Subject: Home camera robot on mecanum wheels, with charging dock

Hello,

We sell home security cameras. Customers who travel want one camera that can look round the whole flat, instead of one in each room. We need a small camera robot on mecanum wheels that drives in any direction, talks and listens over the home's wireless network, and returns to its own dock. We expect to sell 30,000 a year.

It must go under low furniture, so keep it within 130 x 125 x 85 mm, and below 400 g. It should do 2 km/h and manage door ramps of 1 in 10 with a 100 g add-on on its roof. The add-on needs power and data from the robot. A charge should last 2.5 hours at an average of 3.5 W, and recharging should take no more than 4 hours. From the floor it must show the face of a standing adult 2 m away, in daylight and in a dark room.

The dock stands against a wall, within 90 x 55 x 90 mm, and runs from the customer's USB-C lead at 5 V, 2 A. The robot will arrive up to 3 mm off to either side and must still connect.

Homes are dry, with hard, dusty floors, at 10 to 30 °C. It must be silent while it watches. It will sometimes fall down one stair, 180 mm, without its add-on, and should drive on afterwards. It has to pass IEC 62368-1.

Our works cost must stay under 55 euros for robot and dock together.

Our factory has sheet-metal, machining, plastics and electronics departments and a prototype shop with printers. Regular suppliers cover castings, turned and sintered parts, springs, rubber, foam, plating, motors and batteries.

Please send us a proposal.

Regards,
Product management

---

## What floors, ramps and stairs ask

With its add-on the robot weighs 0.45 kg, or 4.4 N. I assume a rolling resistance of 0.08, which is 0.35 N; a 1 in 10 ramp adds 0.44 N. On 48 mm wheels each motor then gives 0.79 N x 24 mm / 4 = 4.8 mN·m. At 2 km/h the wheels turn at about 220 rpm.

The stair is the hard case: 0.35 kg x 9.81 x 0.18 m = 0.62 J. If one wheel takes it all in 2.5 mm of linear give, the peak is 2 x 0.62 / 0.0025, about 500 N. The 2.5 mm is my assumption.

## Four motors and a cell in 125 mm

| Question | Chosen | Alternative, and why it loses |
|---|---|---|
| Motors | Across the robot, gearboxes inside the wheels | Wholly inboard: 11.1 mm more each side gives 132 mm width. With the cell above them instead, height is about 88 mm |
| Travel sensing | Camera, plain brushed motors | Four encoders: better tracking, but four more sensors and harnesses against the 55 euros |
| Heat | Aluminium plate to both flanks | A fan is heard; vents let in floor dust |
| Charge contacts | Under the tail, dock stop at 15 mm | On the upright at 40 mm: about 0.5 N would tip the dock |

The gearmotors leave 32 mm between their backs, enough for an 18.6 x 69 mm protected 18650 cell lengthwise. Above it lie the drive board at 40 mm and the processor board at 50.4 mm.

Putting the gearbox in the wheel also spares the shaft. The wheel's middle plane is 1.2 mm outside the gearbox front. Once the hub has taken up its play, 500 N x 1.2 mm on a 4 mm shaft (modulus 6.3 mm³) gives 95 MPa. With the gearbox at the wheel's inner face the lever is 12.3 mm and the stress 980 MPa, so the shaft bends. A roller can also land on its outer end, 7 mm further out; that gives about 650 MPa even here, so the motor's maker must name a steel that bears it, and only a drop test can clear the shaft.

## Torque, and where a fall goes

Each gearmotor is rated at 8.3 mN·m, stalls at 33 and runs at 300 rpm unloaded. At 4.8 mN·m it still turns at 300 x (1 - 4.8/33) = 256 rpm. Geared for 250 rpm it would have 20% more torque, but fall short of 2 km/h near an empty cell. Four stalled motors draw 2.4 A, below the cell's 4 A fuse.

The floor pushes the motor up against a ribbed clamp with four 2 x 8 screws. When a roller lands on its outer end, the outer pair, 37 mm from the centreline, takes 500 x 28.9 / 17.7 = 816 N, or 408 N a screw. Round the thread a 4 mm boss has 9.4 mm² of section, so it sees 43 MPa. That is why the clamps and tub are PC-ABS; the dock and wheel plates are cheaper ABS. The thread's notch and the screws' preload come on top, and the wheel plates take the same blow; both have still to be worked out.

## Wheels that slide sideways

Nine rollers at 45° are spaced 13.8 mm apart round their pitch circle, and each spans 20 x sin 45° = 14.1 mm along its tangent. Each is a TPE tread on an acetal core, free on a 1.5 mm stainless pin. Two plates hold both pin ends: the inner plate's 1.43 mm seats pinch the pins, and the outer plate's 1.6 mm seats have funnels that catch them. Wheels of the same hand sit on diagonally opposite corners, so that the top rollers form an X.

The hub is tight on the D shaft only over its last 1.5 mm. The axle screw can therefore draw the wheel home without pushing on the gearbox.

## Seeing a face from 50 mm above the floor

A face 1.6 m above the lens at 2 m is 39° up. I take the 120° lens as a diagonal, which gives about 59° vertically. Tilted up 18° it reaches 47°; level, only 29°. The price is a blind floor for the first 0.25 m. A ranger on an upright board looks level into that zone, beside infrared lamps and a light sensor. The smoked PC window passes infrared. So does the camera's fixed filter, which lets daylight through as well; a switched one would click while the robot watches. A foam ring between lens hood and window keeps lamp light out of the lens.

## Getting 1.8 W out of a closed shell

The processor heats a 1 mm aluminium plate through a gap pad. Its two skirts press 56 x 13 mm fillers on the flanks. At 0.2 W/m·K, 1.8 mm of PC-ABS over both areas costs 1.8 W x 6.2 K/W = 11 K. I estimate the cell at 45 °C in a 25 °C room at 3.5 W.

## A dock that centres the robot

A V-shaped bay under the tail takes a ledge on the dock, with 0.3 mm of side play at home. Two spring pins, pressed in by 0.8 mm, meet 5 mm gilt pads. A 30 g steel plate in the foot brings the dock to an estimated 63 g. With the pins' 0.6 N on it, it resists about 2.7 N at the ledge; the motors push with 1.4 N at rated torque. If they push harder, the bay's ceiling stops the dock's nose after 0.7 mm.

## Pieces at 30,000 a year

Moulds pay at this volume, most of all for the 1.08 million rollers.

| Pieces | Material | Process and what it asks |
|---|---|---|
| Shell, tub, roof cover | PC-ABS | Moulded; 1.8 mm walls in shell and tub, 1.4 in the motor pods, slides for the shell's flanks, tail and front |
| Clamps, cell saddle, camera bracket | PC-ABS | Moulded; bracket has two drilled holes |
| Window, chin lens, hump insert, light pipes | PC | Moulded |
| Wheel plates, buttons, dock body and sole | ABS | Moulded |
| Hub caps | TPU | Moulded, pressed on |
| Roller cores, treads | Acetal, TPE | Moulded; tread overmoulded, keyed by a collar |
| Ranger baffle | TPE | Moulded |
| Roller pins | Stainless 304 | Cut from wire, pointed |
| Charge pads | Brass C260 | Headed, knurled, gilt |
| Heat spreader | Aluminium 5052-H32 | Stamped, folded, anodised |
| Ballast | Steel DC01 | Stamped, zinc plated |
| Pads, boot, foams, films | Rubber, EPDM, foam, PC, PET | Die-cut |
| Four boards | FR4 | Etched, reflowed |

Bought: gearmotors, cell, processor, camera, speaker, microphone, antenna, switches, spring pins, connectors and 59 screws.

## One harness across the seam

Motor, cell and charge leads rise beside the drive board's narrow waist and plug in from outside. Camera, sensors, sound and antenna plug into the underside of the processor board. Only the eight-way link crosses the seam. It is about 100 mm long, in one fold, so the shell can lie beside the tub.

## Assembly and service

1. Press the rollers into the inner plates and screw on the outer ones.
2. Fill the tub: charge pads, motors, clamps, cell, saddle, drive board.
3. Fill the shell on its roof: lights, antenna, microphone, buttons, spreader, processor board, camera, speaker; then bond the insert and window.
4. Plug the link, close with four screws from below, fit label and roof cover.
5. Fit wheels, axle screws and caps.
6. Build the dock.

A new cell needs the four case screws and the drive board's four. The add-on replaces the roof cover, over a keyed socket.

## Check against the brief

| Target | Verdict |
|---|---|
| Robot 130 x 125 x 85 mm | Met: 115 x 109.6 x 74 |
| Below 400 g | Met: 350 g |
| 2 km/h | Met: 2.3 up the ramp at 3.7 V. Near an empty cell, at 3.3 V, the wheels turn at 300 x 3.3/3.7 x (1 - 2.1/30) = 249 rpm on the level, which is 2.25 km/h; motors geared for 250 rpm would manage about 1.9 |
| Ramp with 100 g | Met: 4.8 of 8.3 mN·m rated |
| Power and data for add-on | Met up to 0.5 A: switched supply and serial line; the buyer must still say what the add-on draws |
| 2.5 h at 3.5 W | To be tested: 9.6 Wh gives 2.7 h before losses, which may take 9% at most; otherwise it needs a cell of more capacity |
| Recharge in 4 h | To be tested: 2.6 Ah / 0.9 A = 2.9 h plus taper |
| Face at 2 m, day and dark | To be tested: 39° lies in view, but the lamps look level, so their beam must be chosen to reach it |
| Talk and listen by wireless | To be tested |
| Dock 90 x 55 x 90 mm | Met: 75 x 49 x 80 |
| USB-C, 5 V, 2 A | Met without add-on: 0.9 A x 4.2 V + 3.5 W = 7.3 of 10 W, before losses |
| Return to its dock | To be tested: the camera sees the dock's checker, but not while the robot reverses in; how it steers then is still to be settled |
| Docking 3 mm off | To be tested: wheels clear the foot by about 4.5 mm |
| Silent while watching | Met: no fan, and no filter that clicks; the fixed one may tint colours |
| 10 to 30 °C | To be tested: about 50 °C at the cell in a 30 °C room, where charging eases off. To charge in time at 45 °C, the controller must hold the heat in the shell, with the charger's losses, to 3.5 W x 15/20 = 2.6 W meanwhile. Processor and camera alone take 1.8 + 0.4 = 2.2 W, which leaves 0.4 W for radio and charger. It probably needs a slower processor or larger fillers on the flanks; whether it can still watch must be tested |
| Hard, dusty floors | To be tested: no vents, but hair can wind round the roller ends; a guard against it has to be designed |
| One stair | To be tested |
| IEC 62368-1 | To be tested; protected cell and fuses serve it |
| 55 euros | Not costed, and due before release; brushed motors without encoders, ABS and a standard cell serve it, the edge sensors count against it |

Trade-offs I accept:

- The rollers stand only about 0.6 mm proud of the lobes, less with play and squash, so deep pile will drag.
- Without encoders, wheel slip is seen only by the camera.
- There is no stop button; the controller stops the motors when commands cease or the power button is held.

One need is missed, and I don't accept it: nothing looks down for stair edges, and from the top of a flight the robot could fall on someone. It must get edge sensors on all sides that stop the motors; how they see past the wheels, which stand outside the body, and far enough to stop from the almost 3 km/h that it reaches on a full cell has to be worked out, and they add to the works cost.

The model below has no edge sensors yet, and that holds up its release.

design.py (build123d, millimetres) builds the pieces and their assembly, and ends with product, the parts list, where each made piece names the folder of its shop programs. Its other words: bodies: what moves as one, the first standing still; joins: how the copies of a body hold; joints: a tree, each at 0 in the pose drawn; stops: copies that meet at the end of a range; rolls: how it runs on the floor; cables: drawn only; order: each copy with the way it comes from, and how far; show: about six seconds of the product at work; along: threaded on before the wire is fixed; beside: lies by the product; yearly: how many are made in a year; spec: the ratings, loads, sizes and flows of such a product; drives: what moves each axis; tools: tool points with their payload. Part 1 of 3:

FILE: design.py
"""Mecanum-wheeled camera robot on its charging dock. X forward, Y left, Z up, origin on the floor between the wheels."""

from functools import cache
from math import asin, atan, cos, degrees, radians, sin, sqrt, tan

from build123d import *


# Mouldings
WALL = 1.8
DRAFT = 1
BOSS_DRAFT = 0.6
RIB = 1.1
GAP = 0.15  # round covers, glazing and the lap
GLUE = 0.2  # play of a glued pin
SMALL_SCREW, SMALL_L = 1.6, 5  # thread-forming
BOARD_SCREW, CASE_L, BOARD_L = 2, 6, 8  # thread-forming
AXLE_SCREW_L, CAMERA_SCREW_L, THREAD_L = 4, 5, 4  # M1.6, and the depth to which their holes are tapped
PILOT, CLEAR = 0.8, 0.2  # pilot hole as a share of the screw; clearance over it
SMALL_BOSS, BOSS = 3.6, 4
CUP_BORE, CUP_D, CUP_SEAT, CUP_H = 3.6, 5.4, 1.5, 2.4  # sunk screw seats of the roof cover

# Chassis
AXLE_X, AXLE_Z, TRACK = 26, 24, 82.4
BELLY_Z, ROOF_Z = 14, 64.2
NOSE_X, TAIL_X = 59.4, -51.6  # at the shoulders; the crown adds to both
SHOULDER_Y, TAIL_CORNER_Y, HALF_WIDTH = 21, 22.7, 26.6
CROWN, TAIL_CROWN = 1.3, 2.7
TAIL_LEAN, TAIL_CROWN_LOSS = 0.45, 0.7  # from the waist to the roof
NOSE_BEVEL, ROOF_BEVEL, TAIL_BEVEL = 0.65, 1.15, 1.2  # slopes of the bevel round each flank
LEAN = 18  # of the window, and the camera's angle above level
NOSE_Z, NOSE_R, CHIN_ANGLE, BROW_R = 26.8, 5, 38, 7.8
ROOF_ARC_X, ROOF_R = -4, 118
HEEL_X, HEEL_R, KNEE_Z, KNEE_R, RAMP_ANGLE = -40.3, 9, 25.5, 3, 26
WAIST_Z, CREASE = 31, (24.9, 52)
BILGE = (20.5, 17.8)  # half width of the flat belly, and the height at which its bevel ends
BAND_LEAN, CHEEK_X, CHEEK_TURN = 8, (50.5, 39.5), 5  # facets along the top and front of each flank
SEAM_Z, SEAM_DROP_X = 30.5, (38.5, 52)
LAP_X, LAP_H = (-46, 54), 1.2

# Hump: x, top, half width at the top, lean of its sides
HUMP_ROWS = [(-52, 54.6, 10.6, 58), (-40, 61.7, 11, 54), (-27, 67.1, 11.3, 45), (-12, 70.8, 11.5, 38), (4, 72.9, 11.6, 36), (21, 73.9, 11.6, 35), (40, 74.1, 11.6, 35)]
HUMP_CROWN, HUMP_R, HUMP_SINK = 0.6, 2.6, 4.5
HUMP_FOOT, HUMP_BROW, HUMP_WIDEST = (37.4, 15.2, 65), (35.6, 11.9, 73.6), (17, 17.9, 64.6)
SCOOP_DEPTH, SCOOP_RIM, INSERT_T = 4.3, 1.6, 1
MIC_Y, MIC_Z, MIC_HOLE = 2.4, 68.3, 1.4
COVER_X, COVER_W, COVER_R, COVER_T = (-30, 19), 16.6, 3, 1.2
COVER_SCREWS = [(x, y) for x in (-26.8, 11) for y in (-5.3, 5.3)]
PORT_X, PORT_SIZE = -12, (15, 10)  # extension port under the cover
LIGHT_X, LIGHT_PITCH, LIGHTS, LIGHT_D = -37.3, 4.4, 4, 1.5

# Rear arches: ridge at the flank and ridge at the edge, each from tail to foot, and underside at the edge, from foot to tail
ARCH_Y = (23.5, 30.5)
ARCH_ROOT = [(-48.2, 52.7), (-33.5, 56.3), (-16.3, 57.6), (-6.2, 51.9), (-1.2, 43.1), (1.1, 29)]
ARCH_EDGE = [(-46.4, 51.4), (-33.2, 53.7), (-17.7, 54.3), (-8.2, 49.6), (-4, 42.7), (-0.8, 29)]
ARCH_UNDER = [(-2.1, 29), (-6.2, 39.6), (-10.8, 46.5), (-18.9, 50.9), (-30.9, 50.6), (-41.8, 48.5), (-43.3, 44.6)]
ARCH_TAB_DROP = 2.7  # of the tab at the tail, from the edge to the flank

# Glazing, tail panel, buttons
PANE_T, PANE_HALF, PANE_TOP_HALF, PANE_BACK_X, PANE_R = 1.2, 18.9, 18.1, 41.6, 2
CHIN_PANE_X = 54.6
LEDGE = 2.5  # depth of the wall under panes and covers
OPENING_HALF, OPENING_Z = 15.8, (28.8, 59)  # behind the window
PANEL_X, PANEL_HALF, PANEL_Z = -51.2, 19.8, (33.6, 53)
SPEAKER_Z, SPEAKER_HOLES, SPEAKER_PITCH, TAIL_HOLE, RESET_Z = 40.3, 5, 3.1, 1.2, 52.1
BUTTON_X, BUTTON_Z, BUTTON_SIZE, BUTTON_R, BUTTON_Y = 16, 53.5, (10.4, 2.8), 0.9, 25.6
BUTTON_TRAVEL, SEAT_Y = 0.25, 22.6  # of the switch; the inner face on which buttons and light pipes stop
SIDE_LIGHTS = [(BUTTON_X - 9.1, -1), (BUTTON_X + 9.1, -1), (BUTTON_X + 9.1, 1)]

# Belly
WELLS, WELL_D = [(x, y) for x in (47.2, -42.8) for y in (-18.8, 18.8)], 5
WELL_SEAT_Z, POST_Z = 33, 34.5
LABEL_X, LABEL_SIZE, LABEL_R, LABEL_T = 31.2, (26.6, 30.2), 3.5, 0.25
PAD_X, PAD_PITCH, PAD_D, PAD_PROUD = -42.3, 9, 5, 0.1
PAD_T, PAD_SHANK, PAD_SHANK_L, PAD_GRIP, PAD_PRESS = 1, 2.4, 7.5, 3.5, 0.08  # the shank is knurled where the tub grips it
SLEEVE_D, SLEEVE_L, SLEEVE_GRIP, CRIMP = 3.4, 4.5, 3.5, (1.8, 2)  # push-on receptacle on each pad's shank
BAY_X, BAY_HALF, BAY_DEPTH, BAY_R, BAY_ANGLE, BAY_DRAFT = (-37, -52), 8.7, 2, 2.2, 28, 20  # the V under the tail, at its mouth
BAY_RAMP_X, BAY_RAMP = -45.2, 28  # leads the dock's spring pins onto the pads
POD_HALF, POD_FLAT, POD_KNEE_Z, POD_WALL = 10.8, 7.8, 19.5, 1.4

# Drives: N20 gearmotor, 12 x 10, with a 4 mm D shaft
MOTOR_Y, MOTOR_W, MOTOR_H, GEARBOX_L, CAN_L = 40, 12, 10, 9, 15
SHAFT_D, SHAFT_FLAT, SHAFT_L, MOTOR_BOSS, TERMINAL_X = 4, 3.5, 10, 5.5, 4
MOTOR_RIBS = (17.5, 29, 38.6)
CLAMP_Z, CLAMP_INNER_Y, CLAMP_SCREW_X, CLAMP_SCREW_Y = AXLE_Z + MOTOR_H / 2, 14, 8.3, (19.3, 37)
CLAMP_ARCH_R, CLAMP_ARCH_Y, CLAMP_SPINE_X, CLAMP_SPINE_Y = 12.4, (34.3, 39.7), 4, 27.2  # its ribs, which lie inside the wheel
MOTOR_STOP_X, MOTOR_STOP_L, MOTOR_STOP_Z = 1.6, 6, 21.2
POD_END = MOTOR_Y + 1.3
# Protected 18650 cell
CELL_D, CELL_L, CELL_Z, CELL_RIBS = 18.6, 69, 26.1, (-31.5, -9, 9, 31.5)
SADDLE_HALF, SADDLE_EAR, SADDLE_STOP_Z = 8, 7, 30
# Foam pads as cut, each squeezed to this share of its thickness
CELL_PAD, MOTOR_PAD, BUTTON_PAD, SQUEEZED = (14, 8, 4), (8, 8, 4), (3, 2.4, 1), 0.7

# Wheel, about its own axis with +Z outward
WHEEL_R, ROLLERS, ROLLER_ANGLE = 24, 9, 45
ROLLER_D, ROLLER_END_D, ROLLER_L = 8.5, 6.2, 20
CORE_D, CORE_END_D, CORE_L = 4.6, 4.2, 20.6
CORE_COLLAR = (6, 4)  # keys the tread against the roller's end thrust
PIN_D, PIN_L, PIN_POINT, PIN_PLAY, END_PLAY = 1.5, 24.8, 0.3, 0.2, 0.5
SEAT_W, SEAT_FUNNEL = (1.43, 1.6), 0.25  # the inner plate's seats pinch the pins, the outer plate's catch them
PITCH_R = WHEEL_R - ROLLER_D / 2
ROLLER_AT = 22  # the first roller's angle from the first lobe's tip
LOBE = [(-12, 21.9), (-8.5, 23.3), (0, 23.45), (6, 22.1), (17, 21.9)]  # angle, radius; the tips stay 0.55 inside the rollers
FACE_Z, RIM_Z, LOBE_Z, LUG_Z, WEB_Z = 12.3, 11.6, 10.6, 4.6, 8.6
FLUTE_AT, FLUTE_Z, FLUTE_SLOPE = -12, (11.1, 8.4), 0.72
RING_R, RING_Z, DIMPLES, DIMPLE_D = (13, 15.3), 13, 21, 1.3
SPOKES, SPOKE_AT, SPOKE_W, SPOKE_KNEE_R = 7, 82, (2.8, 3.9), 9.8
DISC_R, DISC_Z, DISH_Z, DISH_WALL = 6.6, 10.8, (9.3, 10.8), 1.4
BOLT_R, BOLT_AF, BOLT_SINK_D, BOLT_SINK = 5, 1.5, 2.7, 0.5
CAP_D, CAP_Z = 7.3, 13.6
COLLAR_D, COLLAR_Z, CAP_GRIP, COLLAR_RIBS = 5.3, 12.4, 0.15, 8  # under the cap
BARREL_R, HUB_Z, HUB_D, HUB_SCREW_R, HUB_SCREWS = (13.6, 15), (2, 3.5), 7.2, 9.2, 3
HUB_PRESS, KEY_D, KEY_H = 0.03, 6, 3  # of the hub on its shaft; sockets that clock the outer plate by its bosses
HUB_GRIP, HUB_PLAY, HUB_LEAD = 1.5, 0.1, 0.4  # only the bore's outer end is tight, so that the axle screw draws the wheel home and the gearbox takes no push
SHAFT_END_Z = MOTOR_Y + SHAFT_L - TRACK / 2
WHEEL_POSE = (98, 313)  # front and rear

# Boards and what hangs on them
BOARD_T = 1.2
DRIVE_Z, DRIVE_POST_Y, DRIVE_WAIST = 40, 17, 17
DRIVE_OUTLINE = [(-41.5, 10), (-31, 21), (-22, 21), (-18, DRIVE_WAIST), (18, DRIVE_WAIST), (22, 21), (30, 21)]  # the leads come up through its waist
MAIN_Z, MAIN_OUTLINE = 50.4, [(-47.5, 13), (-40, 13), (-32.5, 20.5), (1, 20.5), (3, 21.2), (30.5, 21.2)]
MAIN_SCREWS, MAIN_RIB = [(x, y) for x in (-22, 26.5) for y in (-13.5, 13.5)], 7
CHIP_X, CHIP_SIZE, CHIP_H, THERMAL_T, THERMAL_GAP = 6, 14, 1.2, 2.5, 1.8
SPREADER_X, SPREADER_HALF, SPREADER_T, SPREADER_R, SPREADER_WINDOW, SPREADER_HOLE = (-30, 30.2), 17.2, 1, 2, (11, 9), 4.4
SKIRT_X, SKIRT_L, SKIRT_NOTCH, SKIRT_BEND = 2, 19.5, 4.5, 1.5  # the skirts hang from the plate behind SKIRT_X, and reach forward under the buttons
WALL_PAD, WALL_PAD_GAP = (56, 13, 1), 0.75  # gap filler between each skirt and its flank
SWITCH_SIZE, SWITCH_STEM, SIDE_LED_Y = (4.5, 2.6, 3.3), 2.05, 19.8  # the case and stem of the Alps SKRT pattern
CAMERA_Z, BRACKET_DEPTH, BRACKET_T, BRACKET_HALF, BRACKET_FOOT = 50, 9, 1.6, 14.5, -21
LENS_D, LENS_GAP, CAMERA_SIZE, CAMERA_L, CAMERA_SCREW = 9, 2.2, 16, 8, 6.2
HANGER_Z, HANGER_X, HANGER_INNER_Y, HANGER_SCREW = 55.5, (33.5, 41), 8.8, (36.3, 11.4)  # the bracket hangs from the roof
SENSOR_X, SENSOR_Z, SENSOR_SIZE, SENSOR_SCREW_Y = 53.6, 34, (28.6, 13), 11.8  # upright, so that the ranger looks level
SPEAKER_SIZE = (20, 13, 4)
BOOT_D, BOOT_BORE, BOOT_L, BOOT_FRONT = 6.8, 3.8, 2, 0.5
ANTENNA_X, ANTENNA_Z, ANTENNA_SIZE = 23, 71.2, (6, 17, 0.3)
LENS_FOAM, LENS_FOAM_BORE, HOOD_D, HOOD_DEPTH = (16, 2), 11, 13.4, 2.7  # the foam's bore stays outside the lens's field of 120 degrees
RANGER_BOOT, RANGER_POCKET, RANGER_WEB, RANGER_FLARE, RANGER_REACH, RANGER_SQUEEZE = (8.6, 6.2), (4.8, 2.8, 1.05), 1, 8, 8, 0.5  # round a VL53L4CD, 4.4 x 2.4 x 1
SIDE_LIGHT_FLANGE, BUTTON_FLANGE, LIGHT_BAR, LIGHT_LEG = (2.8, 1), (12.4, 3, 0.9), (3, 1.2), 1.8
# Connectors with their plugs: width along the pins, depth, height, and their places on the boards
PLUG_SIZES = {"pair": (5.8, 7, 4.3), "cell": (10, 11, 5.8), "charge": (6.8, 7.8, 2), "link": (13.3, 7, 4.3), "sensor": (8, 5.5, 3), "lamp": (8, 3, 6),
              "audio": (4, 5.5, 3), "flex": (12, 6, 2), "port": (7.6, 5, 7.3), "coax": (3, 3, 2.4)}
MOTOR_PLUG_X, LINK_PLUG, LINK_FOLD_X = 13.5, (-37, 0), 14
SENSOR_PLUG, MIC_PLUG, FLEX_PLUG, SPEAKER_PLUG, COAX_PLUG = (9.6, 12.6), (18.5, -10.5), (19, 0), (-33, 11), (5, -16.4)
USB_SHELL = (8.94, 7.3, 3.26)

# Dock
DOCK_X, DOCK_H, TOWER_HALF, TOWER_R, TOWER_CROWN = -60.3, 79.6, (20.9, 18.6), 11, 1.6
TOWER_ROWS = [(1, 0.7, 0), (5, 1.5, 0.1), (9, 3, 1.5), (11.3, 3.6, 4.4)]  # depth at the top, lean, inset
BEZEL, BEZEL_DEPTH, PANEL_FOOT_Z, TOWER_COVE = 1.6, 0.8, 15.6, 3
TARGET_SIZE, TARGET_TOP, TARGET_T = (32.4, 43), 65.6, 0.2
FOOT_OUTLINE = [(-22, 0), (-20.8, 11), (-17.5, 18.2), (-12.5, 22.2), (-3, 24.2), (12, 24.2), (24, 22.6), (38, 18.4), (47.5, 12), (53, 0)]  # from the dock's face
DOCK_FOOT_Z, DOCK_EDGE, SOLE_Z, SOLE_T, PAD_INSET = (0.6, 10.5), 1, 1, 1.6, 2.3
DOCKING = 6  # how far the robot reverses from where it stands, until the ledge is home in its bay and its pads are on the contacts
DOCK_LEDGE_Z, DOCK_LEDGE_BACK, DOCK_LEDGE_DRAFT, DOCK_LEDGE_PLAY = 15.3, -54, 10, 0.3  # it stands 1.3 into the bay
DOCK_BOARD_Z, DOCK_BOARD_Y = 4.1, 21.6
USB_X, USB_MOUTH_Y, USB_FLAT, USB_FLAT_Y = -60, 23.1, 13, 23.5
DOCK_BOARD = [(-66.5, DOCK_BOARD_Y), (-66.5, 2), (-57, -9), (-42, -9), (-42, 9), (-48, DOCK_BOARD_Y)]
DOCK_BOARD_SCREWS, DOCK_BOARD_POSTS = [(-49.5, 14.5), (-58, -3.5)], [(-48, 0), (-60, 17.5), (-63, 3)]
SOLE_SCREWS, SOLE_CUP_Z = [(-77, 0), (-51, -17), (-25, 0)], 3.8
BALLAST_X, BALLAST_HALF, BALLAST_T, BALLAST_HOLE = (-40, -24, -12.5), (19.5, 15.5, 7), 5, 7
POGO_D, PLUNGER_D, PLUNGER_PRESS = 2.8, 2, 0.8

UP = (Align.CENTER, Align.CENTER, Align.MIN)
DOWN = (Align.CENTER, Align.CENTER, Align.MAX)
FAR = 120
BAY_Z = BELLY_Z + BAY_DEPTH
PAD_Z = BAY_Z - PAD_PROUD + PAD_T  # the seat of a pad's head
PADS = [(PAD_X, side * PAD_PITCH / 2) for side in (-1, 1)]
CONTACTS = [(x - DOCKING, y) for x, y in PADS]
ROOF_LIGHTS = [(LIGHT_X, (k - (LIGHTS - 1) / 2) * LIGHT_PITCH) for k in range(LIGHTS)]
CORNERS = [(1, -1), (1, 1), (-1, -1), (-1, 1)]  # front right, front left, rear right, rear left
MAIN_TOP = MAIN_Z + BOARD_T
SPREADER_Z = MAIN_TOP + CHIP_H + THERMAL_GAP
HANGER_SPOTS = [(HANGER_SCREW[0], side * HANGER_SCREW[1]) for side in (-1, 1)]
SADDLE_Z = CELL_Z + CELL_D / 2 + CELL_PAD[2] * SQUEEZED
MOTOR_PAD_Y, MOTOR_PAD_Z = sum(MOTOR_RIBS[:2]) / 2, AXLE_Z - MOTOR_H / 2 - MOTOR_PAD[2] * SQUEEZED


def slope(angle):
    return tan(radians(angle))


def polar(centre, radius, angle):
    return centre[0] + radius * cos(radians(angle)), centre[1] + radius * sin(radians(angle))


def both(half):
    """An outline from its half on one side of the first axis."""
    return [*half, *((u, -v) for u, v in reversed(half) if v)]


def across(x):
    """The plane at x, drawn in y and z."""
    return Plane.YZ.offset(x)


def along(y):
    """The plane at y, drawn in x and z; it faces -Y."""
    return Plane.XZ.offset(-y)


def block(x, y, z):
    with BuildPart() as part:
        with Locations((min(x), min(y), min(z))):
            Box(*(abs(b - a) for a, b in (x, y, z)), align=Align.MIN)
    return part.part


def posts(spots, root, tip, d, draft=BOSS_DRAFT):
    """Round bosses, or the pins that core holes: d across at the tip, drafted toward the root."""
    radii = d / 2 + abs(tip - root) * slope(draft), d / 2
    with BuildPart() as part:
        with Locations(*((x, y, min(root, tip)) for x, y in spots)):
            if draft:
                Cone(*(radii if tip > root else radii[::-1]), abs(tip - root), align=UP)
            else:
                Cylinder(d / 2, abs(tip - root), align=UP)
    return part.part


def pilots(spots, mouth, floor, screw):
    """Drafted holes with a lead-in, for thread-forming screws; they have their size at half their depth."""
    way = 1 if floor > mouth else -1
    with BuildPart() as part:
        add(posts(spots, mouth, floor, screw * PILOT - abs(floor - mouth) * slope(DRAFT), DRAFT))
        add(posts(spots, mouth - way * 0.05, mouth + way * 0.25, screw * PILOT, 35))
    return part.part


def pad(x, y, root, tip, r=0, draft=DRAFT):
    """A rib, pad or pocket that spans x and y at its tip, drafted toward its root."""
    with BuildPart() as part:
        for z, more in ((root, abs(tip - root) * slope(draft)), (tip, 0)):
            with BuildSketch(Plane((sum(x) / 2, sum(y) / 2, z))):
                size = abs(x[1] - x[0]) + 2 * more, abs(y[1] - y[0]) + 2 * more
                RectangleRounded(*size, r + more) if r else Rectangle(*size)
        loft(ruled=True)
    return part.part


def about(middle, size):
    return middle - size / 2, middle + size / 2


# The skin. Each body takes an inset, which gives the faces inside the wall.


def side_outline(y, front, top, rear, inset, low=0, lean=TAIL_LEAN):
    """The outline from the side at y, drawn in by front, top and rear."""
    nose = (NOSE_X - NOSE_R - front, NOSE_Z)
    chin_z, brow_z = BELLY_Z - low + NOSE_R, ROOF_Z - top - BROW_R
    chin = (nose[0] - (NOSE_Z - chin_z) * slope(CHIN_ANGLE), chin_z)
    brow = (nose[0] + (NOSE_R - BROW_R) / cos(radians(LEAN)) - (brow_z - NOSE_Z) * slope(LEAN), brow_z)
    roof = (ROOF_ARC_X, ROOF_Z - top - ROOF_R)
    waist = (TAIL_X + rear + inset, WAIST_Z)
    knee = (TAIL_X + rear + KNEE_R + (WAIST_Z - KNEE_Z) * slope(DRAFT), KNEE_Z)
    heel = (HEEL_X + rear, BELLY_Z - low + HEEL_R)
    tail = 90 + degrees(asin((ROOF_ARC_X - waist[0] - lean) / (ROOF_R - inset)))
    arcs = [(heel, HEEL_R, 180 + RAMP_ANGLE, 270), (chin, NOSE_R, -90, -CHIN_ANGLE), (nose, NOSE_R, -CHIN_ANGLE, LEAN),
            (brow, BROW_R, LEAN, 90), (roof, ROOF_R, 90, tail), (knee, KNEE_R, 180 + DRAFT, 180 + RAMP_ANGLE)]
    runs = [[polar(centre, r - inset, angle) for angle in (a, (a + b) / 2, b)] for centre, r, a, b in arcs]
    with BuildSketch(along(y)) as outline:
        with BuildLine():
            for run, after in zip(runs, runs[1:] + runs[:1]):
                ThreePointArc(*run)
                Polyline(run[-1], *([waist] if after is runs[-1] else []), after[0])
        make_face()
    return outline.sketch


def flank_y(z):
    """Half the width of the shell at height z."""
    if z > CREASE[1]:
        return CREASE[0] - (z - CREASE[1]) * slope(BAND_LEAN)
    return HALF_WIDTH + (CREASE[0] - HALF_WIDTH) * (z - WAIST_Z) / (CREASE[1] - WAIST_Z)


def facet(a, b, c, inset):
    """The plane through three points on the left side, facing outward, moved in by inset."""
    normal = (Vector(b) - Vector(a)).cross(Vector(c) - Vector(a)).normalized()
    return Plane(a, z_dir=normal if normal.Y > 0 else -normal).offset(-inset)


def mirrored(plane):
    return Plane((plane.origin.X, -plane.origin.Y, plane.origin.Z), z_dir=(plane.z_dir.X, -plane.z_dir.Y, plane.z_dir.Z))


@cache
def hull(inset=0):
    """Crowned nose, roof and tail, a bevel round each flank, and faceted flanks."""
    edge = HALF_WIDTH + 1
    crowned, bevelled = [], []
    for y in (-edge, 0, edge):
        fall = (y / SHOULDER_Y) ** 2 - 1
        crowned.append(side_outline(y, CROWN * fall, CROWN * fall, TAIL_CROWN * fall, inset, lean=TAIL_LEAN - TAIL_CROWN_LOSS * fall))
    for y in (-edge, -17, 17, edge):
        past = abs(y) - SHOULDER_Y + inset * 0.4
        bevelled.append(side_outline(y, NOSE_BEVEL * past, ROOF_BEVEL * past, TAIL_BEVEL * (past + SHOULDER_Y - TAIL_CORNER_Y) + 0.45, inset, 2))
    bilge_y = HALF_WIDTH - (WAIST_Z - BILGE[1]) * slope(DRAFT)
    half = [(2 * BILGE[0] - bilge_y - inset * 0.3, 2 * BELLY_Z - BILGE[1] + inset), (bilge_y - inset, BILGE[1] + inset * 0.54), (HALF_WIDTH - inset, WAIST_Z),
            (CREASE[0] - inset, CREASE[1]), (flank_y(80) - inset, 80)]
    with BuildSketch(across(-FAR / 2 - 5)) as front_view:
        Polygon(*half, *((-y, z) for y, z in reversed(half)), align=None)
    with BuildPart() as bevels:
        loft(bevelled, ruled=True)
    cheek = facet((CHEEK_X[0], HALF_WIDTH, WAIST_Z), (CHEEK_X[1], *CREASE), (CHEEK_X[0] + 10, HALF_WIDTH - 10 * slope(CHEEK_TURN), WAIST_Z), inset)
    with BuildPart() as body:
        loft(crowned)
        add(bevels.part, mode=Mode.INTERSECT)
        extrude(front_view.sketch, amount=FAR + 10, dir=(1, 0, 0), mode=Mode.INTERSECT)
        for plane in (cheek, mirrored(cheek)):
            split(bisect_by=plane, keep=Keep.BOTTOM)
    return body.part


def roof_z(x):
    """Height of the roof on the centreline."""
    return ROOF_Z + CROWN - ROOF_R + sqrt(ROOF_R**2 - min(x - ROOF_ARC_X, 0) ** 2)


def hump_z(x, y):
    """Height of the hump's top."""
    top = hump().faces_intersected_by_axis(Axis((x, y, FAR), (0, 0, -1)))[0]
    return top.find_intersection_points(Axis((x, y, FAR), (0, 0, -1)))[0][0].Z


HUMP_FACE = Plane((HUMP_FOOT[0], 0, HUMP_FOOT[2]), x_dir=(0, 1, 0), z_dir=(HUMP_BROW[2] - HUMP_FOOT[2], 0, HUMP_FOOT[0] - HUMP_BROW[0]))
BULKHEAD = HUMP_FACE.offset(-SCOOP_DEPTH)


@cache
def hump(inset=0):
    with BuildPart() as body:
        for x, top, half, lean in HUMP_ROWS:
            edge_z, foot_z = top - HUMP_CROWN - inset * (1 + (x < -20) * 0.06), min(roof_z(x), top) - HUMP_SINK
            edge_y = half - inset * slope(45 - lean / 2)
            foot_y = edge_y + (edge_z - foot_z) * slope(lean)
            with BuildSketch(across(x)) as section:
                with BuildLine():
                    Polyline((-edge_y, edge_z), (-foot_y, foot_z), (foot_y, foot_z), (edge_y, edge_z))
                    ThreePointArc((edge_y, edge_z), (0, edge_z + HUMP_CROWN), (-edge_y, edge_z))
                make_face()
                fillet(section.vertices().group_by(Axis.Y)[-1], max(HUMP_R - inset, 1))
        loft()
        cheek = facet(HUMP_FOOT, HUMP_BROW, HUMP_WIDEST, inset)
        for plane in (cheek, mirrored(cheek), HUMP_FACE):
            split(bisect_by=plane, keep=Keep.BOTTOM)
    return body.part


def scoop_outline(plane, less):
    """The mouth of the hump, drawn in by less."""
    high = (HUMP_BROW[2] - HUMP_FOOT[2]) / HUMP_FACE.y_dir.Z - SCOOP_RIM - less
    lean = (HUMP_FOOT[1] - HUMP_BROW[1]) / (HUMP_BROW[2] - HUMP_FOOT[2])
    half = HUMP_FOOT[1] - SCOOP_RIM * 1.1 - less
    with BuildSketch(plane) as outline:
        Polygon((half + 2 * lean, -2), (half - high * lean, high), (high * lean - half, high), (-half - 2 * lean, -2), align=None)
        fillet(outline.vertices().group_by(Axis.Y)[-1], 1.2)
    return outline.sketch


def scoop(less=0, depth=(SCOOP_DEPTH, -1)):
    """The drafted recess in the hump's front, between two depths."""
    with BuildPart() as part:
        planes = [Plane(HUMP_FACE.origin - Vector(d / HUMP_FACE.z_dir.X, 0, 0), HUMP_FACE.x_dir, HUMP_FACE.z_dir) for d in depth]
        loft([scoop_outline(plane, less + d * slope(3)) for plane, d in zip(planes, depth)], ruled=True)
    return part.part


def arch(side):
    with BuildPart() as part:
        for y, ridge, more, drop in ((ARCH_Y[0], ARCH_ROOT, 0.25, ARCH_TAB_DROP), (ARCH_Y[1], ARCH_EDGE, 0, 0)):
            under = [(x - more * (x > -20) + more * (k == 5), z - more * (k > 0)) for k, (x, z) in enumerate(ARCH_UNDER[:-1])]
            tab_x, tab_z = ARCH_UNDER[-1]
            under += [(tab_x + more - drop * 0.3, tab_z - drop), (ridge[0][0] - 0.2, tab_z - drop)]
            with BuildSketch(along(side * y)):
                with BuildLine():
                    ThreePointArc(*ridge[:3])
                    Line(*ridge[2:4])
                    ThreePointArc(*ridge[3:])
                    Line(ridge[-1], under[0])
                    ThreePointArc(*under[:3])
                    Line(*under[2:4])
                    ThreePointArc(*under[3:6])
                    Polyline(*under[5:], ridge[0])
                make_face()
        loft(ruled=True)
    return part.part


def below_seam(lift=0):
    with BuildPart() as part:
        with BuildSketch(along(0)):
            Polygon((-FAR, -FAR), (FAR, -FAR), (FAR, NOSE_Z + lift), (SEAM_DROP_X[1], NOSE_Z + lift), (SEAM_DROP_X[0], SEAM_Z + lift), (-FAR, SEAM_Z + lift), align=None)
        extrude(amount=FAR, both=True)
    return part.part


def lap(inset, more=0):
    """The tongue on the tub's rim, or with more its rebate in the shell."""
    with BuildPart() as part:
        add(hull(inset))
        add(below_seam(LAP_H + more), mode=Mode.INTERSECT)
        add(block((LAP_X[0] - more, LAP_X[1] + more), (-FAR, FAR), (KNEE_Z, FAR)), mode=Mode.INTERSECT)
    return part.part


def layer(region, outer, inner, body=hull):
    """What lies between two depths of the skin, within a region."""
    with BuildPart() as part:
        add(region)
        add(body(outer), mode=Mode.INTERSECT)
        add(body(inner), mode=Mode.SUBTRACT)
    return part.part


def sunk(region, depth, body=hull):
    """The part of a region that lies outside a depth of the skin."""
    with BuildPart() as part:
        add(region)
        add(body(depth), mode=Mode.SUBTRACT)
    return part.part


def window_region(more=0, bottom=NOSE_Z):
    """It narrows from the nose to the brow."""
    brow_z = OPENING_Z[1]
    with BuildPart() as part:
        for z in (bottom, brow_z, ROOF_Z + 3):
            half = PANE_TOP_HALF + (PANE_HALF - PANE_TOP_HALF) * max(brow_z - z, 0) / (brow_z - NOSE_Z)
            with BuildSketch(Plane((PANE_BACK_X - more, 0, z))):
                RectangleRounded(FAR / 4, 2 * (half + more), PANE_R + more, align=(Align.MIN, Align.CENTER))
        loft(ruled=True)
    return part.part


def chin_region(more=0, top=NOSE_Z):
    with BuildPart() as part:
        with BuildSketch(Plane.XY.offset(BELLY_Z)) as plan:
            half, back = PANE_HALF + more - 0.2, CHIN_PANE_X - more
            with BuildLine():
                ThreePointArc((back, half), (back + 0.7, 0), (back, -half))
                Polyline((back, -half), (FAR / 2 + 10, -half), (FAR / 2 + 10, half), (back, half))
            make_face()
            fillet(plan.vertices().group_by(Axis.X)[0], 1.5 + more)
        extrude(amount=top - BELLY_Z)
    return part.part


def cover_region(more=0):
    return pad((COVER_X[0] - more, COVER_X[1] + more), about(0, COVER_W + 2 * more), ROOF_Z - 1.5, ROOF_Z + 12, COVER_R + more, 0)


def cover_seats():
    """Each screw of the roof cover, with the height of the cover at the low edge of its hole."""
    return [((x, y), hump_z(x - CUP_BORE / 2, y)) for x, y in COVER_SCREWS]


def tail_recess():
    with BuildPart() as part:
        for depth, more in ((0, 0), (4, 2)):
            with BuildSketch(across(PANEL_X - depth)) as panel:
                low, high, half = PANEL_Z[0] - more * 1.3, PANEL_Z[1] + more * 0.2, PANEL_HALF + more
                Polygon((3 - half, low), (half - 3, low), (half, low + 3), (half, high), (-half, high), (-half, low + 3), align=None)
                fillet(panel.vertices(), 1.8)
        loft(ruled=True)
    return part.part


def tail_holes(reach=0):
    with BuildPart() as part:
        with BuildSketch(across(PANEL_X - 1)):
            with Locations((0, SPEAKER_Z)), GridLocations(SPEAKER_PITCH, 1, SPEAKER_HOLES, 1):
                Circle(TAIL_HOLE / 2)
            with Locations((0, RESET_Z)):
                Circle(LIGHT_D / 2)
        extrude(amount=WALL + 2 + reach)
    return part.part


def flank_holes(side):
    """The holes for a button and its lights."""
    with BuildPart() as part:
        with BuildSketch(along(side * (SEAT_Y - 0.3))):
            with Locations((BUTTON_X, BUTTON_Z)):
                RectangleRounded(BUTTON_SIZE[0] + 0.4, BUTTON_SIZE[1] + 0.4, BUTTON_R + 0.2)
            with Locations(*((x, BUTTON_Z) for x, s in SIDE_LIGHTS if s == side)):
                Circle(LIGHT_D / 2)
        extrude(amount=5, dir=(0, side, 0))
    return part.part


def window_opening():
    with BuildPart() as part:
        for x, more in ((PANE_BACK_X + 2, 0), (NOSE_X + 4, 0.4)):
            with BuildSketch(across(x)):
                with Locations((0, sum(OPENING_Z) / 2)):
                    RectangleRounded(2 * (OPENING_HALF + more), OPENING_Z[1] - OPENING_Z[0] + 2 * more, 2 + more)
        loft(ruled=True)
        add(hull(LEDGE + 0.3), mode=Mode.SUBTRACT)
    return part.part


def mic_place(depth):
    """The microphone's axis, square to the bulkhead, so far behind its front."""
    plane = BULKHEAD.offset(-depth)
    return plane.location * Pos(MIC_Y, (MIC_Z - BULKHEAD.origin.Z) / BULKHEAD.y_dir.Z)


def mic_hole(d=MIC_HOLE):
    with BuildPart() as part:
        with BuildSketch(across(HUMP_FOOT[0])):
            with Locations((MIC_Y, MIC_Z)):
                Circle(d / 2)
        extrude(amount=-SCOOP_DEPTH - WALL - 1.2)
    return part.part


TAIL_WALL = Plane((PANEL_X + WALL, 0, SPEAKER_Z), x_dir=(0, 1, 0), z_dir=(1, 0, -slope(BOSS_DRAFT)))


@cache
def shell_hollow(inset=WALL):
    """The room under the shell, without its bosses."""
    with BuildPart() as cupola:
        add(hump(inset))
        split(bisect_by=BULKHEAD.offset(-inset), keep=Keep.BOTTOM)
        split(bisect_by=across(LIGHT_X - 3.5), keep=Keep.TOP)
    with BuildPart() as room:
        add(hull(inset))
        split(bisect_by=TAIL_WALL.offset(inset - WALL), keep=Keep.TOP)
        add(cupola.part)
    return room.part


def roof_pockets():
    """What the cavity forms under the roof cover: the port and the screw pockets."""
    with BuildPart() as part:
        add(pad(about(PORT_X, PORT_SIZE[0]), about(0, PORT_SIZE[1]), ROOF_Z + 12, ROOF_Z + 1.5, 1))
        for spot, z in cover_seats():
            add(posts([spot], z + 3, z - CUP_H, CUP_D + 2 * GAP))
            add(pilots([spot], z - CUP_H, z - CUP_SEAT - SMALL_L - 0.6, SMALL_SCREW))
    return part.part


@cache
def make_shell():
    with BuildPart() as crest:
        add(hump())
        add(scoop(), mode=Mode.SUBTRACT)
    with BuildPart() as room:
        add(shell_hollow())
        add(sunk(pad((PANE_BACK_X - 1.2, FAR), about(0, 2 * PANE_HALF + 2), ROOF_Z + 3, KNEE_Z, PANE_R, 0), LEDGE), mode=Mode.SUBTRACT)
        add(sunk(cover_region(0.9), LEDGE, hump), mode=Mode.SUBTRACT)
        add(posts(WELLS, ROOF_Z, POST_Z, BOSS), mode=Mode.SUBTRACT)
        add(posts(MAIN_SCREWS, ROOF_Z + 10, MAIN_TOP, BOSS), mode=Mode.SUBTRACT)
        for x, y in MAIN_SCREWS:  # the heat spreader stops on these ribs
            add(pad(about(x, RIB), about(y, MAIN_RIB), ROOF_Z + 10, SPREADER_Z + SPREADER_T, 0, BOSS_DRAFT), mode=Mode.SUBTRACT)
        add(posts(HANGER_SPOTS, ROOF_Z, HANGER_Z, SMALL_BOSS), mode=Mode.SUBTRACT)
        for x, y in HANGER_SPOTS:
            add(pad((x, HANGER_X[1]), about(y, RIB), ROOF_Z, HANGER_Z, 0, BOSS_DRAFT), mode=Mode.SUBTRACT)
        for spot, z in cover_seats():
            add(posts([spot], z + 3, z - CUP_H - RIB, CUP_D + 2 * RIB + 0.2), mode=Mode.SUBTRACT)
            add(posts([spot], z, z - CUP_SEAT - SMALL_L - 1.6, SMALL_BOSS), mode=Mode.SUBTRACT)
        add(pad(about(LIGHT_X, 4), about(0, LIGHTS * LIGHT_PITCH), ROOF_Z + 2, light_bar_z(), 1), mode=Mode.SUBTRACT)
        add(pad(about(ANTENNA_X, ANTENNA_SIZE[0] + 1), about(0, 2 * HALF_WIDTH), ROOF_Z + 12, ANTENNA_Z), mode=Mode.SUBTRACT)
        for side in (-1, 1):  # flat seats for buttons and light pipes, and the ribs that place the speaker
            add(pad(about(BUTTON_X, 23), (side * (SEAT_Y + 0.03), side * HALF_WIDTH), ROOF_Z, BUTTON_Z - 2.4, 0, BOSS_DRAFT), mode=Mode.SUBTRACT)
            add(pad((PANEL_X, PANEL_X + WALL + 1.2), about(side * (SPEAKER_SIZE[0] / 2 + 0.9), RIB), ROOF_Z, SPEAKER_Z - 4, 0, BOSS_DRAFT), mode=Mode.SUBTRACT)
    with BuildPart() as shell:
        add(hull())
        add(crest.part)
        add([arch(-1), arch(1)])
        add(room.part, mode=Mode.SUBTRACT)
        add(below_seam(), mode=Mode.SUBTRACT)
        add(lap(WALL / 2, GAP), mode=Mode.SUBTRACT)
        add(sunk(window_region(GAP, KNEE_Z), PANE_T + 0.05), mode=Mode.SUBTRACT)
        add(sunk(cover_region(GAP), COVER_T + 0.05, hump), mode=Mode.SUBTRACT)
        for cut in (window_opening(), tail_recess(), tail_holes(), flank_holes(-1), flank_holes(1), mic_hole(), roof_pockets()):
            add(cut, mode=Mode.SUBTRACT)
        add(posts(ROOF_LIGHTS, light_bar_z() - 1, ROOF_Z + 2, LIGHT_D, 0), mode=Mode.SUBTRACT)
        add(pilots(WELLS, POST_Z, WELL_SEAT_Z + CASE_L + 0.8, BOARD_SCREW), mode=Mode.SUBTRACT)
        add(pilots(MAIN_SCREWS, MAIN_TOP, MAIN_Z + BOARD_L + 0.8, BOARD_SCREW), mode=Mode.SUBTRACT)
        add(pilots(HANGER_SPOTS, HANGER_Z, HANGER_Z - BRACKET_T + SMALL_L + 1.5, SMALL_SCREW), mode=Mode.SUBTRACT)
    return shell.part


def light_bar_z():
    return round(hump_z(LIGHT_X, 0) - 3.4, 1)


def pod(x, side, inset=0):
    """The trough that carries a motor into its wheel."""
    with BuildPart() as part:
        for y in (BILGE[0] - 2 - 4 * bool(inset), POD_END):
            low, top = BELLY_Z + 0.1 + (y - BILGE[0]) * slope(1.5) + inset * 1.4, CLAMP_Z + 4 * bool(inset)
            knee_y = POD_HALF - (CLAMP_Z - POD_KNEE_Z) * slope(DRAFT) - inset
            with BuildSketch(along(side * y)) as section:
                half = [(POD_FLAT - inset * 0.4, low), (knee_y, POD_KNEE_Z + inset * 0.2), (knee_y + (top - POD_KNEE_Z) * slope(DRAFT), top)]
                Polygon(*((x + u, z) for u, z in half), *((x - u, z) for u, z in reversed(half)), align=None)
                fillet(section.vertices().group_by(Axis.Y)[1], 8)
        loft(ruled=True)
        end = (0, side * (POD_END - 0.25 - inset * 0.7), AXLE_Z)
        split(bisect_by=Plane(end, z_dir=(0, side, -slope(BOSS_DRAFT))), keep=Keep.BOTTOM)
    return part.part


def vee(z, front, half, rear, more):
    """The outline that the bay and the dock's ledge share, grown all round by more."""
    def edge(x):
        return x, half + (front - x) * slope(BAY_ANGLE) + more / cos(radians(BAY_ANGLE))

    with BuildSketch(Plane.XY.offset(z)) as plan:
        Polygon(*both([edge(front + more), edge(rear - more)]), align=None)
        fillet(plan.vertices(), BAY_R + more)
    return plan.sketch


def bay_growth(z):
    return (BELLY_Z - z) * slope(BAY_DRAFT)


def pad_bay(more=0):
    """The recess under the tail that holds the charge pads; it is open behind, and the dock's ledge centres the robot by its walls."""
    top, back = BAY_Z + more, BAY_X[1] - 8
    with BuildSketch(along(0)) as side_view:
        Polygon((0, 0), (0, top), (BAY_RAMP_X, top), (back, top + (BAY_RAMP_X - back) * slope(BAY_RAMP)), (back, 0), align=None)
    with BuildPart() as part:
        loft([vee(z, BAY_X[0], BAY_HALF, BAY_X[1] - 1, bay_growth(z) + more) for z in (BELLY_Z - 1, top + 3)], ruled=True)
        extrude(side_view.sketch, amount=FAR, both=True, mode=Mode.INTERSECT)
    return part.part


def belly_pockets():
    """Screw wells, the label's recess, the pad bay with its seats, and the recess of the chin lens."""
    with BuildPart() as part:
        add(posts(WELLS, BELLY_Z - 1, WELL_SEAT_Z, WELL_D - 0.4))
        add(pad(about(LABEL_X, LABEL_SIZE[0] + 2 * GAP), about(0, LABEL_SIZE[1] + 2 * GAP), BELLY_Z - 1, BELLY_Z + LABEL_T, LABEL_R + GAP, 0))
        add(pad_bay())
        add(posts(PADS, BELLY_Z, PAD_Z, PAD_D + CLEAR, 0))
        add(sunk(chin_region(GAP, NOSE_Z + 1), PANE_T + 0.05))
    return part.part


def shaft_slot(x, side, more=0):
    """The open bearing of a gearbox's boss in the end of its pod."""
    with BuildPart() as part:
        with BuildSketch(along(side * (MOTOR_Y - 0.5))):
            r = MOTOR_BOSS / 2 + 0.1 + more
            with Locations((x, AXLE_Z)):
                Circle(r)
                Polygon((-r, 0), (r, 0), (r + 0.2, 8), (-r - 0.2, 8), align=None)
        extrude(amount=2.2, dir=(0, side, 0))
    return part.part


def clamp_spots(x, side):
    return [(x + u * CLAMP_SCREW_X, side * y) for u in (-1, 1) for y in CLAMP_SCREW_Y]


@cache
def make_tub():
    floor = BELLY_Z + 1
    with BuildPart() as ribs:  # seats of the motors and the cell
        for end, side in CORNERS:
            x = end * AXLE_X
            for y in MOTOR_RIBS:
                add(pad(about(x, 2 * POD_HALF - 2), about(side * y, RIB), floor, CLAMP_Z - 2, 0, BOSS_DRAFT))
            add(posts(clamp_spots(x, side), floor, CLAMP_Z, BOSS))
            add(pad(about(x, MOTOR_W + 0.2), (side * 10, side * POD_END), CLAMP_Z + 1, AXLE_Z - MOTOR_H / 2, 0, BOSS_DRAFT), mode=Mode.SUBTRACT)
            back = MOTOR_Y - GEARBOX_L - CAN_L - 0.2
            for u in (-MOTOR_STOP_X, MOTOR_STOP_X):  # these take a push on the wheel
                add(pad(about(x + u, RIB), (side * (back - MOTOR_STOP_L), side * back), floor, MOTOR_STOP_Z, 0, BOSS_DRAFT))
            add(pad(about(x, MOTOR_PAD[0] + 1), about(side * MOTOR_PAD_Y, MOTOR_PAD[1] + 1), floor, MOTOR_PAD_Z))
    with BuildPart() as cradle:
        for x in CELL_RIBS:
            add(pad(about(x, RIB), about(0, CELL_D), floor, CELL_Z - 4, 0, BOSS_DRAFT))
        with Locations((0, 0, CELL_Z)):
            Cylinder(CELL_D / 2, FAR, rotation=(0, 90, 0), mode=Mode.SUBTRACT)
    with BuildPart() as room:
        add(hull(WALL))
        add([pod(end * AXLE_X, side, POD_WALL) for end, side in CORNERS])
        add(sunk(chin_region(1.2, SEAM_Z + 4), LEDGE), mode=Mode.SUBTRACT)
        add(pad_bay(WALL - 0.3), mode=Mode.SUBTRACT)
        for solid in (ribs.part, cradle.part, posts(PADS, floor, PAD_Z + 1.3, PAD_D + 2.4), posts(PADS, floor, PAD_Z + PAD_GRIP, 2 * PAD_SHANK)):
            add(solid, mode=Mode.SUBTRACT)
    with BuildPart() as wells:
        add(posts(WELLS, floor, POST_Z + 1, WELL_D + 2))
        add(hull(1), mode=Mode.INTERSECT)
        add(posts(WELLS, POST_Z + 1.1, POST_Z, BOSS + 0.2, 10), mode=Mode.SUBTRACT)  # sockets for the shell's bosses
    with BuildPart() as tub:
        add(hull())
        add(below_seam(), mode=Mode.INTERSECT)
        add(lap(WALL / 2 + GAP))
        add([pod(end * AXLE_X, side) for end, side in CORNERS])
        add(room.part, mode=Mode.SUBTRACT)
        add(wells.part)
        add(belly_pockets(), mode=Mode.SUBTRACT)
        add(posts(WELLS, WELL_SEAT_Z - 1, POST_Z + 1, BOARD_SCREW + CLEAR, 0), mode=Mode.SUBTRACT)
        add(posts(PADS, BELLY_Z, PAD_Z + PAD_SHANK_L, PAD_SHANK - PAD_PRESS, 0), mode=Mode.SUBTRACT)
        add(posts(PADS, PAD_Z - 0.05, PAD_Z + 0.3, PAD_SHANK - PAD_PRESS, 35), mode=Mode.SUBTRACT)
        for x in (-AXLE_X, AXLE_X):
            add(block(about(x, 2 * POD_HALF + 0.3), (-FAR, FAR), (CLAMP_Z, FAR)), mode=Mode.SUBTRACT)
            add([shaft_slot(x, -1), shaft_slot(x, 1)], mode=Mode.SUBTRACT)
            add(pilots([*clamp_spots(x, -1), *clamp_spots(x, 1)], CLAMP_Z, SEAM_Z - BOARD_L - 0.7, BOARD_SCREW), mode=Mode.SUBTRACT)
    return tub.part


def make_window():
    return layer(window_region(0, NOSE_Z + GAP), 0, PANE_T)


def make_chin_lens():
    with BuildPart() as lens:
        add(layer(chin_region(), 0, PANE_T))
        split(bisect_by=Plane.XY.offset(BELLY_Z + 4.9), keep=Keep.TOP)
    return lens.part


def make_hump_insert():
    with BuildPart() as insert:
        add(scoop(GAP, (SCOOP_DEPTH - 0.05, SCOOP_DEPTH - 0.05 - INSERT_T)))
        add(hull(-GAP), mode=Mode.SUBTRACT)
        add(mic_hole(), mode=Mode.SUBTRACT)
    return insert.part

def make_roof_cover():
    with BuildPart() as cover:
        add(cover_region())
        add(hump(COVER_T), mode=Mode.SUBTRACT)
        for spot, z in cover_seats():
            add(posts([spot], z + 2, z - CUP_H, CUP_D - 0.1))
        add(hump(), mode=Mode.INTERSECT)
        for spot, z in cover_seats():
            add(posts([spot], z + 3, z - CUP_SEAT, CUP_BORE), mode=Mode.SUBTRACT)
            add(posts([spot], z, z - CUP_H - 1, SMALL_SCREW + CLEAR, 0), mode=Mode.SUBTRACT)
    return cover.part


def make_belly_label():
    """The film that bears the printed ratings; it lies flush in the closed floor."""
    with BuildPart() as film:
        with BuildSketch():
            RectangleRounded(*LABEL_SIZE, LABEL_R)
        extrude(amount=LABEL_T)
    return film.part


# Wheels. The right-hand plates are drawn; the left-hand ones are their mirror images.


def flutes(drop=0):
    """The V between two lobes, nine times."""
    valley = Vector(LOBE[0][1] - RING_R[1], 0, FLUTE_Z[1] - FLUTE_Z[0])
    start = Vector(RING_R[1], 0, FLUTE_Z[0] - drop) - valley * 0.15
    with BuildPart() as one:
        for place, high in ((start, 1.9 + drop), (start + valley * 1.65, 5 + drop)):
            with BuildSketch(across(place.X)):
                Polygon((0, place.Z), (high / FLUTE_SLOPE, place.Z + high), (-high / FLUTE_SLOPE, place.Z + high), align=None)
        loft(ruled=True)
    with BuildPart() as part:
        with PolarLocations(0, ROLLERS, FLUTE_AT):
            add(one.part)
    return part.part


def roller_room(seat, funnel):
    """The notch for one roller's end, and the seat of its pin, open toward the wheel's middle."""
    def at(s, w):  # s along the roller, w across it
        return -(s - w) * sin(radians(ROLLER_ANGLE)), (s + w) * cos(radians(ROLLER_ANGLE))

    end, tip, r = CORE_L / 2 + END_PLAY / 2, PIN_L / 2 + 0.12, PIN_D / 2 + 0.03
    with BuildPart() as slot:
        with BuildSketch(across(PITCH_R)):
            corner = at(tip, -r)
            Polygon(at(end - 2, r), at(tip, r), corner, (corner[0] - 0.08, LUG_Z - 1), (at(end - 2, r)[0], LUG_Z - 1), align=None)
        extrude(amount=PIN_D, both=True)
        with BuildSketch(Plane((PITCH_R, 0, 0), x_dir=(0, *at(0, 1)), z_dir=(0, *at(1, 0)))):  # its mouth widens toward the pin that comes in
            Polygon(*both([(1, seat / 2), (-0.3, seat / 2), (-1.5, seat / 2 + funnel), (-9, seat / 2 + funnel + 0.1)]), align=None)
        extrude(amount=PIN_L, mode=Mode.INTERSECT)
    with BuildPart() as part:
        with BuildSketch(across(BARREL_R[0] - 1)) as notch:
            Polygon(at(end, ROLLER_END_D / 2 + 0.55), at(0, ROLLER_D / 2 + 1), at(-1, -4), at(end, -7), align=None)
            fillet(notch.vertices().sort_by(Axis.Y)[-1], 0.8)
        extrude(amount=14)
        add(slot.part)
    return part.part


def lobed_rim(seat):
    """The toothed rim that both plates of a wheel share."""
    step, bore = 360 / ROLLERS, BARREL_R[0] + 0.8
    with BuildPart() as blank:
        with BuildSketch(Plane.XZ):
            Polygon((bore, WEB_Z), (16.5, WEB_Z), (19.3, LUG_Z), (WHEEL_R, LUG_Z), (WHEEL_R, LOBE_Z - 0.2),
                    (LOBE[0][1] + 0.3, RIM_Z), (RING_R[1] - 0.2, FACE_Z), (bore, FACE_Z), align=None)
        revolve(axis=Axis.Z)
    with BuildPart() as rim:
        for z in (LUG_Z - 1, RING_Z):
            with BuildSketch(Plane.XY.offset(z)) as outline:
                Polygon(*(polar((0, 0), r + (z - LOBE_Z) * slope(DRAFT), k * step + angle) for k in range(ROLLERS) for angle, r in LOBE), align=None)
                fillet([v for v in outline.vertices() if v.X**2 + v.Y**2 > 23**2], 1.5)
        loft(ruled=True)
        add(blank.part, mode=Mode.INTERSECT)
        add(flutes(), mode=Mode.SUBTRACT)
        room = roller_room(seat, SEAT_FUNNEL)
        with PolarLocations(0, ROLLERS, ROLLER_AT):
            add(room, mode=Mode.SUBTRACT)
    return rim.part


HUB_SPOTS = [polar((0, 0), HUB_SCREW_R, 360 * k / HUB_SCREWS) for k in range(HUB_SCREWS)]


@cache
def make_outer_plate_right():
    under = DISH_Z[0] - DISH_WALL
    with BuildPart() as spoke:
        with BuildSketch(Plane.XZ):
            Polygon((DISC_R - 0.6, DISH_Z[0] - 0.5), (RING_R[0] + 0.4, DISH_Z[1] - 0.5), (RING_R[0] + 0.4, RING_Z - 0.1),
                    (SPOKE_KNEE_R, RING_Z), (DISC_R - 0.1, DISC_Z - 0.1), (DISC_R - 0.6, DISC_Z - 0.1), align=None)
        extrude(amount=3, both=True)
        with BuildSketch(Plane.XY.offset(DISH_Z[0] - 1)):
            Polygon(*both([(RING_R[0] + 1, SPOKE_W[1] / 2 + 0.25), (DISC_R - 1, SPOKE_W[0] / 2 + 0.15)]), align=None)
        extrude(amount=5, dir=(0, 0, 1), taper=3, mode=Mode.INTERSECT)
    with BuildPart() as plate:
        with BuildSketch(Plane.XZ):
            hole = (SMALL_SCREW + CLEAR) / 2
            shaft_seat = [(hole, SHAFT_END_Z), (SHAFT_D / 2 + 0.05, SHAFT_END_Z), (SHAFT_D / 2 + 0.1, under), (DISC_R, under)]
            barrel = [(BARREL_R[0] - 0.1, DISH_Z[1] - DISH_WALL), (BARREL_R[0], HUB_Z[1]), (BARREL_R[1] - 0.1, HUB_Z[1]), (BARREL_R[1], WEB_Z + 1)]
            ring = [(RING_R[1] + 0.05, WEB_Z + 1.5), (RING_R[1], RING_Z), (RING_R[0], RING_Z)]
            dish = [(RING_R[0] - 0.1, DISH_Z[1]), (DISC_R + 0.3, DISH_Z[0]), (DISC_R, DISC_Z)]
            collar = [(COLLAR_D / 2, DISC_Z), (COLLAR_D / 2, COLLAR_Z - 0.25), (COLLAR_D / 2 - 0.15, COLLAR_Z)]
            screw_seat = [(CUP_BORE / 2 - 0.1, COLLAR_Z), (CUP_BORE / 2 - 0.15, SHAFT_END_Z + 1), (hole, SHAFT_END_Z + 1)]
            Polygon(*shaft_seat, *barrel, *ring, *dish, *collar, *screw_seat, align=None)
        revolve(axis=Axis.Z)
        add(lobed_rim(SEAT_W[1]))
        with PolarLocations(0, SPOKES, SPOKE_AT):
            add(spoke.part)
        add(posts([polar((0, 0), COLLAR_D / 2 - 0.1, 360 * k / COLLAR_RIBS) for k in range(COLLAR_RIBS)], DISC_Z, COLLAR_Z - 0.4, 0.4, 2))  # knurl for the cap
        add(posts(HUB_SPOTS, DISH_Z[0], HUB_Z[1], SMALL_BOSS))
        add(pilots(HUB_SPOTS, HUB_Z[1], HUB_Z[0] + SMALL_L + 0.7, SMALL_SCREW), mode=Mode.SUBTRACT)
        with BuildSketch(Plane.XY.offset(DISC_Z)):
            with PolarLocations(BOLT_R, SPOKES, SPOKE_AT):
                Circle(BOLT_SINK_D / 2)
                RegularPolygon(BOLT_AF / 2, 6, major_radius=False, mode=Mode.SUBTRACT)
        extrude(amount=BOLT_SINK, both=True, mode=Mode.SUBTRACT, target=plate.part)
        with Locations((0, 0, RING_Z + 0.3)), PolarLocations(sum(RING_R) / 2, DIMPLES, SPOKE_AT):
            Sphere(sqrt(DIMPLE_D**2 / 4 + 0.3**2), mode=Mode.SUBTRACT)
    return plate.part


TURNED_OVER = Rot(0, 0, 2 * ROLLER_AT) * Rot(180, 0, 0)  # takes a roller's outer end to its inner one
HUB_TOP = DISH_Z[0] - DISH_WALL - 0.15
GRIP_Z = HUB_TOP - HUB_GRIP


def hub_bore(z, play):
    """The section of the gearmotor's 4 mm D shaft, larger by play."""
    with BuildSketch(Plane.XY.offset(z)) as section:
        Circle((SHAFT_D + play) / 2)
        with Locations((SHAFT_FLAT - (SHAFT_D - play) / 2, 0)):
            Rectangle(SHAFT_D, SHAFT_D, align=(Align.MIN, Align.CENTER), mode=Mode.SUBTRACT)
    return section.sketch


@cache
def make_inner_plate_right():
    bottom = HUB_Z[0] - 1.2
    with BuildPart() as plate:
        with BuildSketch(Plane.XZ):
            inside, outside = BARREL_R
            web = [(0, bottom), (HUB_D / 2 - 0.1, bottom), (HUB_D / 2, HUB_Z[0]), (inside - 0.1, HUB_Z[0])]
            barrel = [(inside + 0.1, 0.4 - FACE_Z), (inside + 0.5, -FACE_Z - 0.05), (outside + 0.1, -FACE_Z - 0.05), (outside + 0.15, -WEB_Z - 1), (outside - 0.1, HUB_Z[1])]
            spigot = [(inside - 0.1, HUB_Z[1]), (inside - 0.3, HUB_Z[1] + 1), (inside - 1.3, HUB_Z[1] + 1), (inside - 1.5, HUB_Z[1])]  # centres the outer plate
            hub = [(HUB_D / 2, HUB_Z[1]), (HUB_D / 2 - 0.1, HUB_TOP), (0, HUB_TOP)]
            Polygon(*web, *barrel, *spigot, *hub, align=None)
        revolve(axis=Axis.Z)
        add(TURNED_OVER * lobed_rim(SEAT_W[0]))
        add(posts(HUB_SPOTS, HUB_Z[1], HUB_Z[1] + KEY_H, KEY_D))
        add(posts(HUB_SPOTS, HUB_Z[1] + KEY_H, HUB_Z[1], SMALL_BOSS + GAP, 2), mode=Mode.SUBTRACT)
        add(posts(HUB_SPOTS, HUB_Z[1] + KEY_H + 0.1, HUB_Z[1] + KEY_H - 0.6, SMALL_BOSS + GAP, 35), mode=Mode.SUBTRACT)
        loose, tight = hub_bore(GRIP_Z - HUB_LEAD, HUB_PLAY), hub_bore(GRIP_Z, -HUB_PRESS)
        extrude(loose, amount=-GRIP_Z, mode=Mode.SUBTRACT)
        loft([loose, tight], ruled=True, mode=Mode.SUBTRACT)
        extrude(tight, amount=HUB_GRIP, mode=Mode.SUBTRACT)
        add(posts([(0, 0)], bottom - 0.1, bottom + 0.4, SHAFT_D - 0.2, 45), mode=Mode.SUBTRACT)
        add(posts(HUB_SPOTS, 0, HUB_Z[1] + 1, SMALL_SCREW + CLEAR, 0), mode=Mode.SUBTRACT)
    return plate.part


def make_outer_plate_left():
    with BuildPart() as plate:
        add(mirror(make_outer_plate_right(), Plane.XZ, mode=Mode.PRIVATE))
    return plate.part


def make_inner_plate_left():
    with BuildPart() as plate:
        add(mirror(make_inner_plate_right(), Plane.XZ, mode=Mode.PRIVATE))
    return plate.part


def make_hub_cap():
    with BuildPart() as cap:
        with BuildSketch(Plane.XZ):
            bore = COLLAR_D / 2 - CAP_GRIP
            Polygon((0, COLLAR_Z + 0.1), (bore, COLLAR_Z + 0.1), (bore, DISC_Z + 0.2), (bore + 0.15, DISC_Z),
                    (CAP_D / 2, DISC_Z), (CAP_D / 2 - 0.05, CAP_Z - 0.45), (CAP_D / 2 - 0.5, CAP_Z), (0, CAP_Z), align=None)
        revolve(axis=Axis.Z)
    return cap.part


def core_section():
    with BuildSketch(Plane.XZ) as section:
        bore, (wide, long) = (PIN_D + PIN_PLAY) / 2, CORE_COLLAR
        collar = [(CORE_D / 2, long / 2), (wide / 2 - 0.05, long / 2), (wide / 2, 0)]
        Polygon(*both([(bore, CORE_L / 2 - 0.2), (bore + 0.2, CORE_L / 2), (CORE_END_D / 2, CORE_L / 2), *collar]), align=None)
    return section.sketch


def make_roller_core():
    with BuildPart() as core:
        revolve(core_section(), Axis.Z)
    return core.part


def make_roller_tread():
    """Its barrel gives the wheel a round outline."""
    with BuildPart() as tread:
        with BuildSketch(Plane.XZ) as section:
            r, end = ROLLER_END_D / 2, ROLLER_L / 2
            with BuildLine():
                ThreePointArc((r, -end), (ROLLER_D / 2, 0), (r, end))
                Polyline((r, end), (PIN_D, end), (PIN_D, -end), (r, -end))
            make_face()
            fillet(section.vertices().group_by(Axis.X)[-1], 0.4)
        revolve(axis=Axis.Z)
        revolve(core_section(), Axis.Z, mode=Mode.SUBTRACT)
    return tread.part


def make_roller_pin():
    with BuildPart() as pin:
        Cylinder(PIN_D / 2, PIN_L)
        chamfer(pin.edges().filter_by(GeomType.CIRCLE), PIN_POINT)
    return pin.part


def wheel_place(end, side):
    """A wheel's frame. Front right and rear left are right-handed, so that the top rollers form an X, as sideways travel needs."""
    turn = -side * WHEEL_POSE[end < 0]
    return Plane((end * AXLE_X, side * TRACK / 2, AXLE_Z), x_dir=(1, 0, 0), z_dir=(0, side, 0)).location * Rot(0, 0, turn)


def roller_places(end, side):
    hand = -end * side
    return [wheel_place(end, side) * Rot(0, 0, hand * (ROLLER_AT + 360 * k / ROLLERS)) * Pos(PITCH_R, 0, 0) * Rot(hand * ROLLER_ANGLE, 0, 0) for k in range(ROLLERS)]
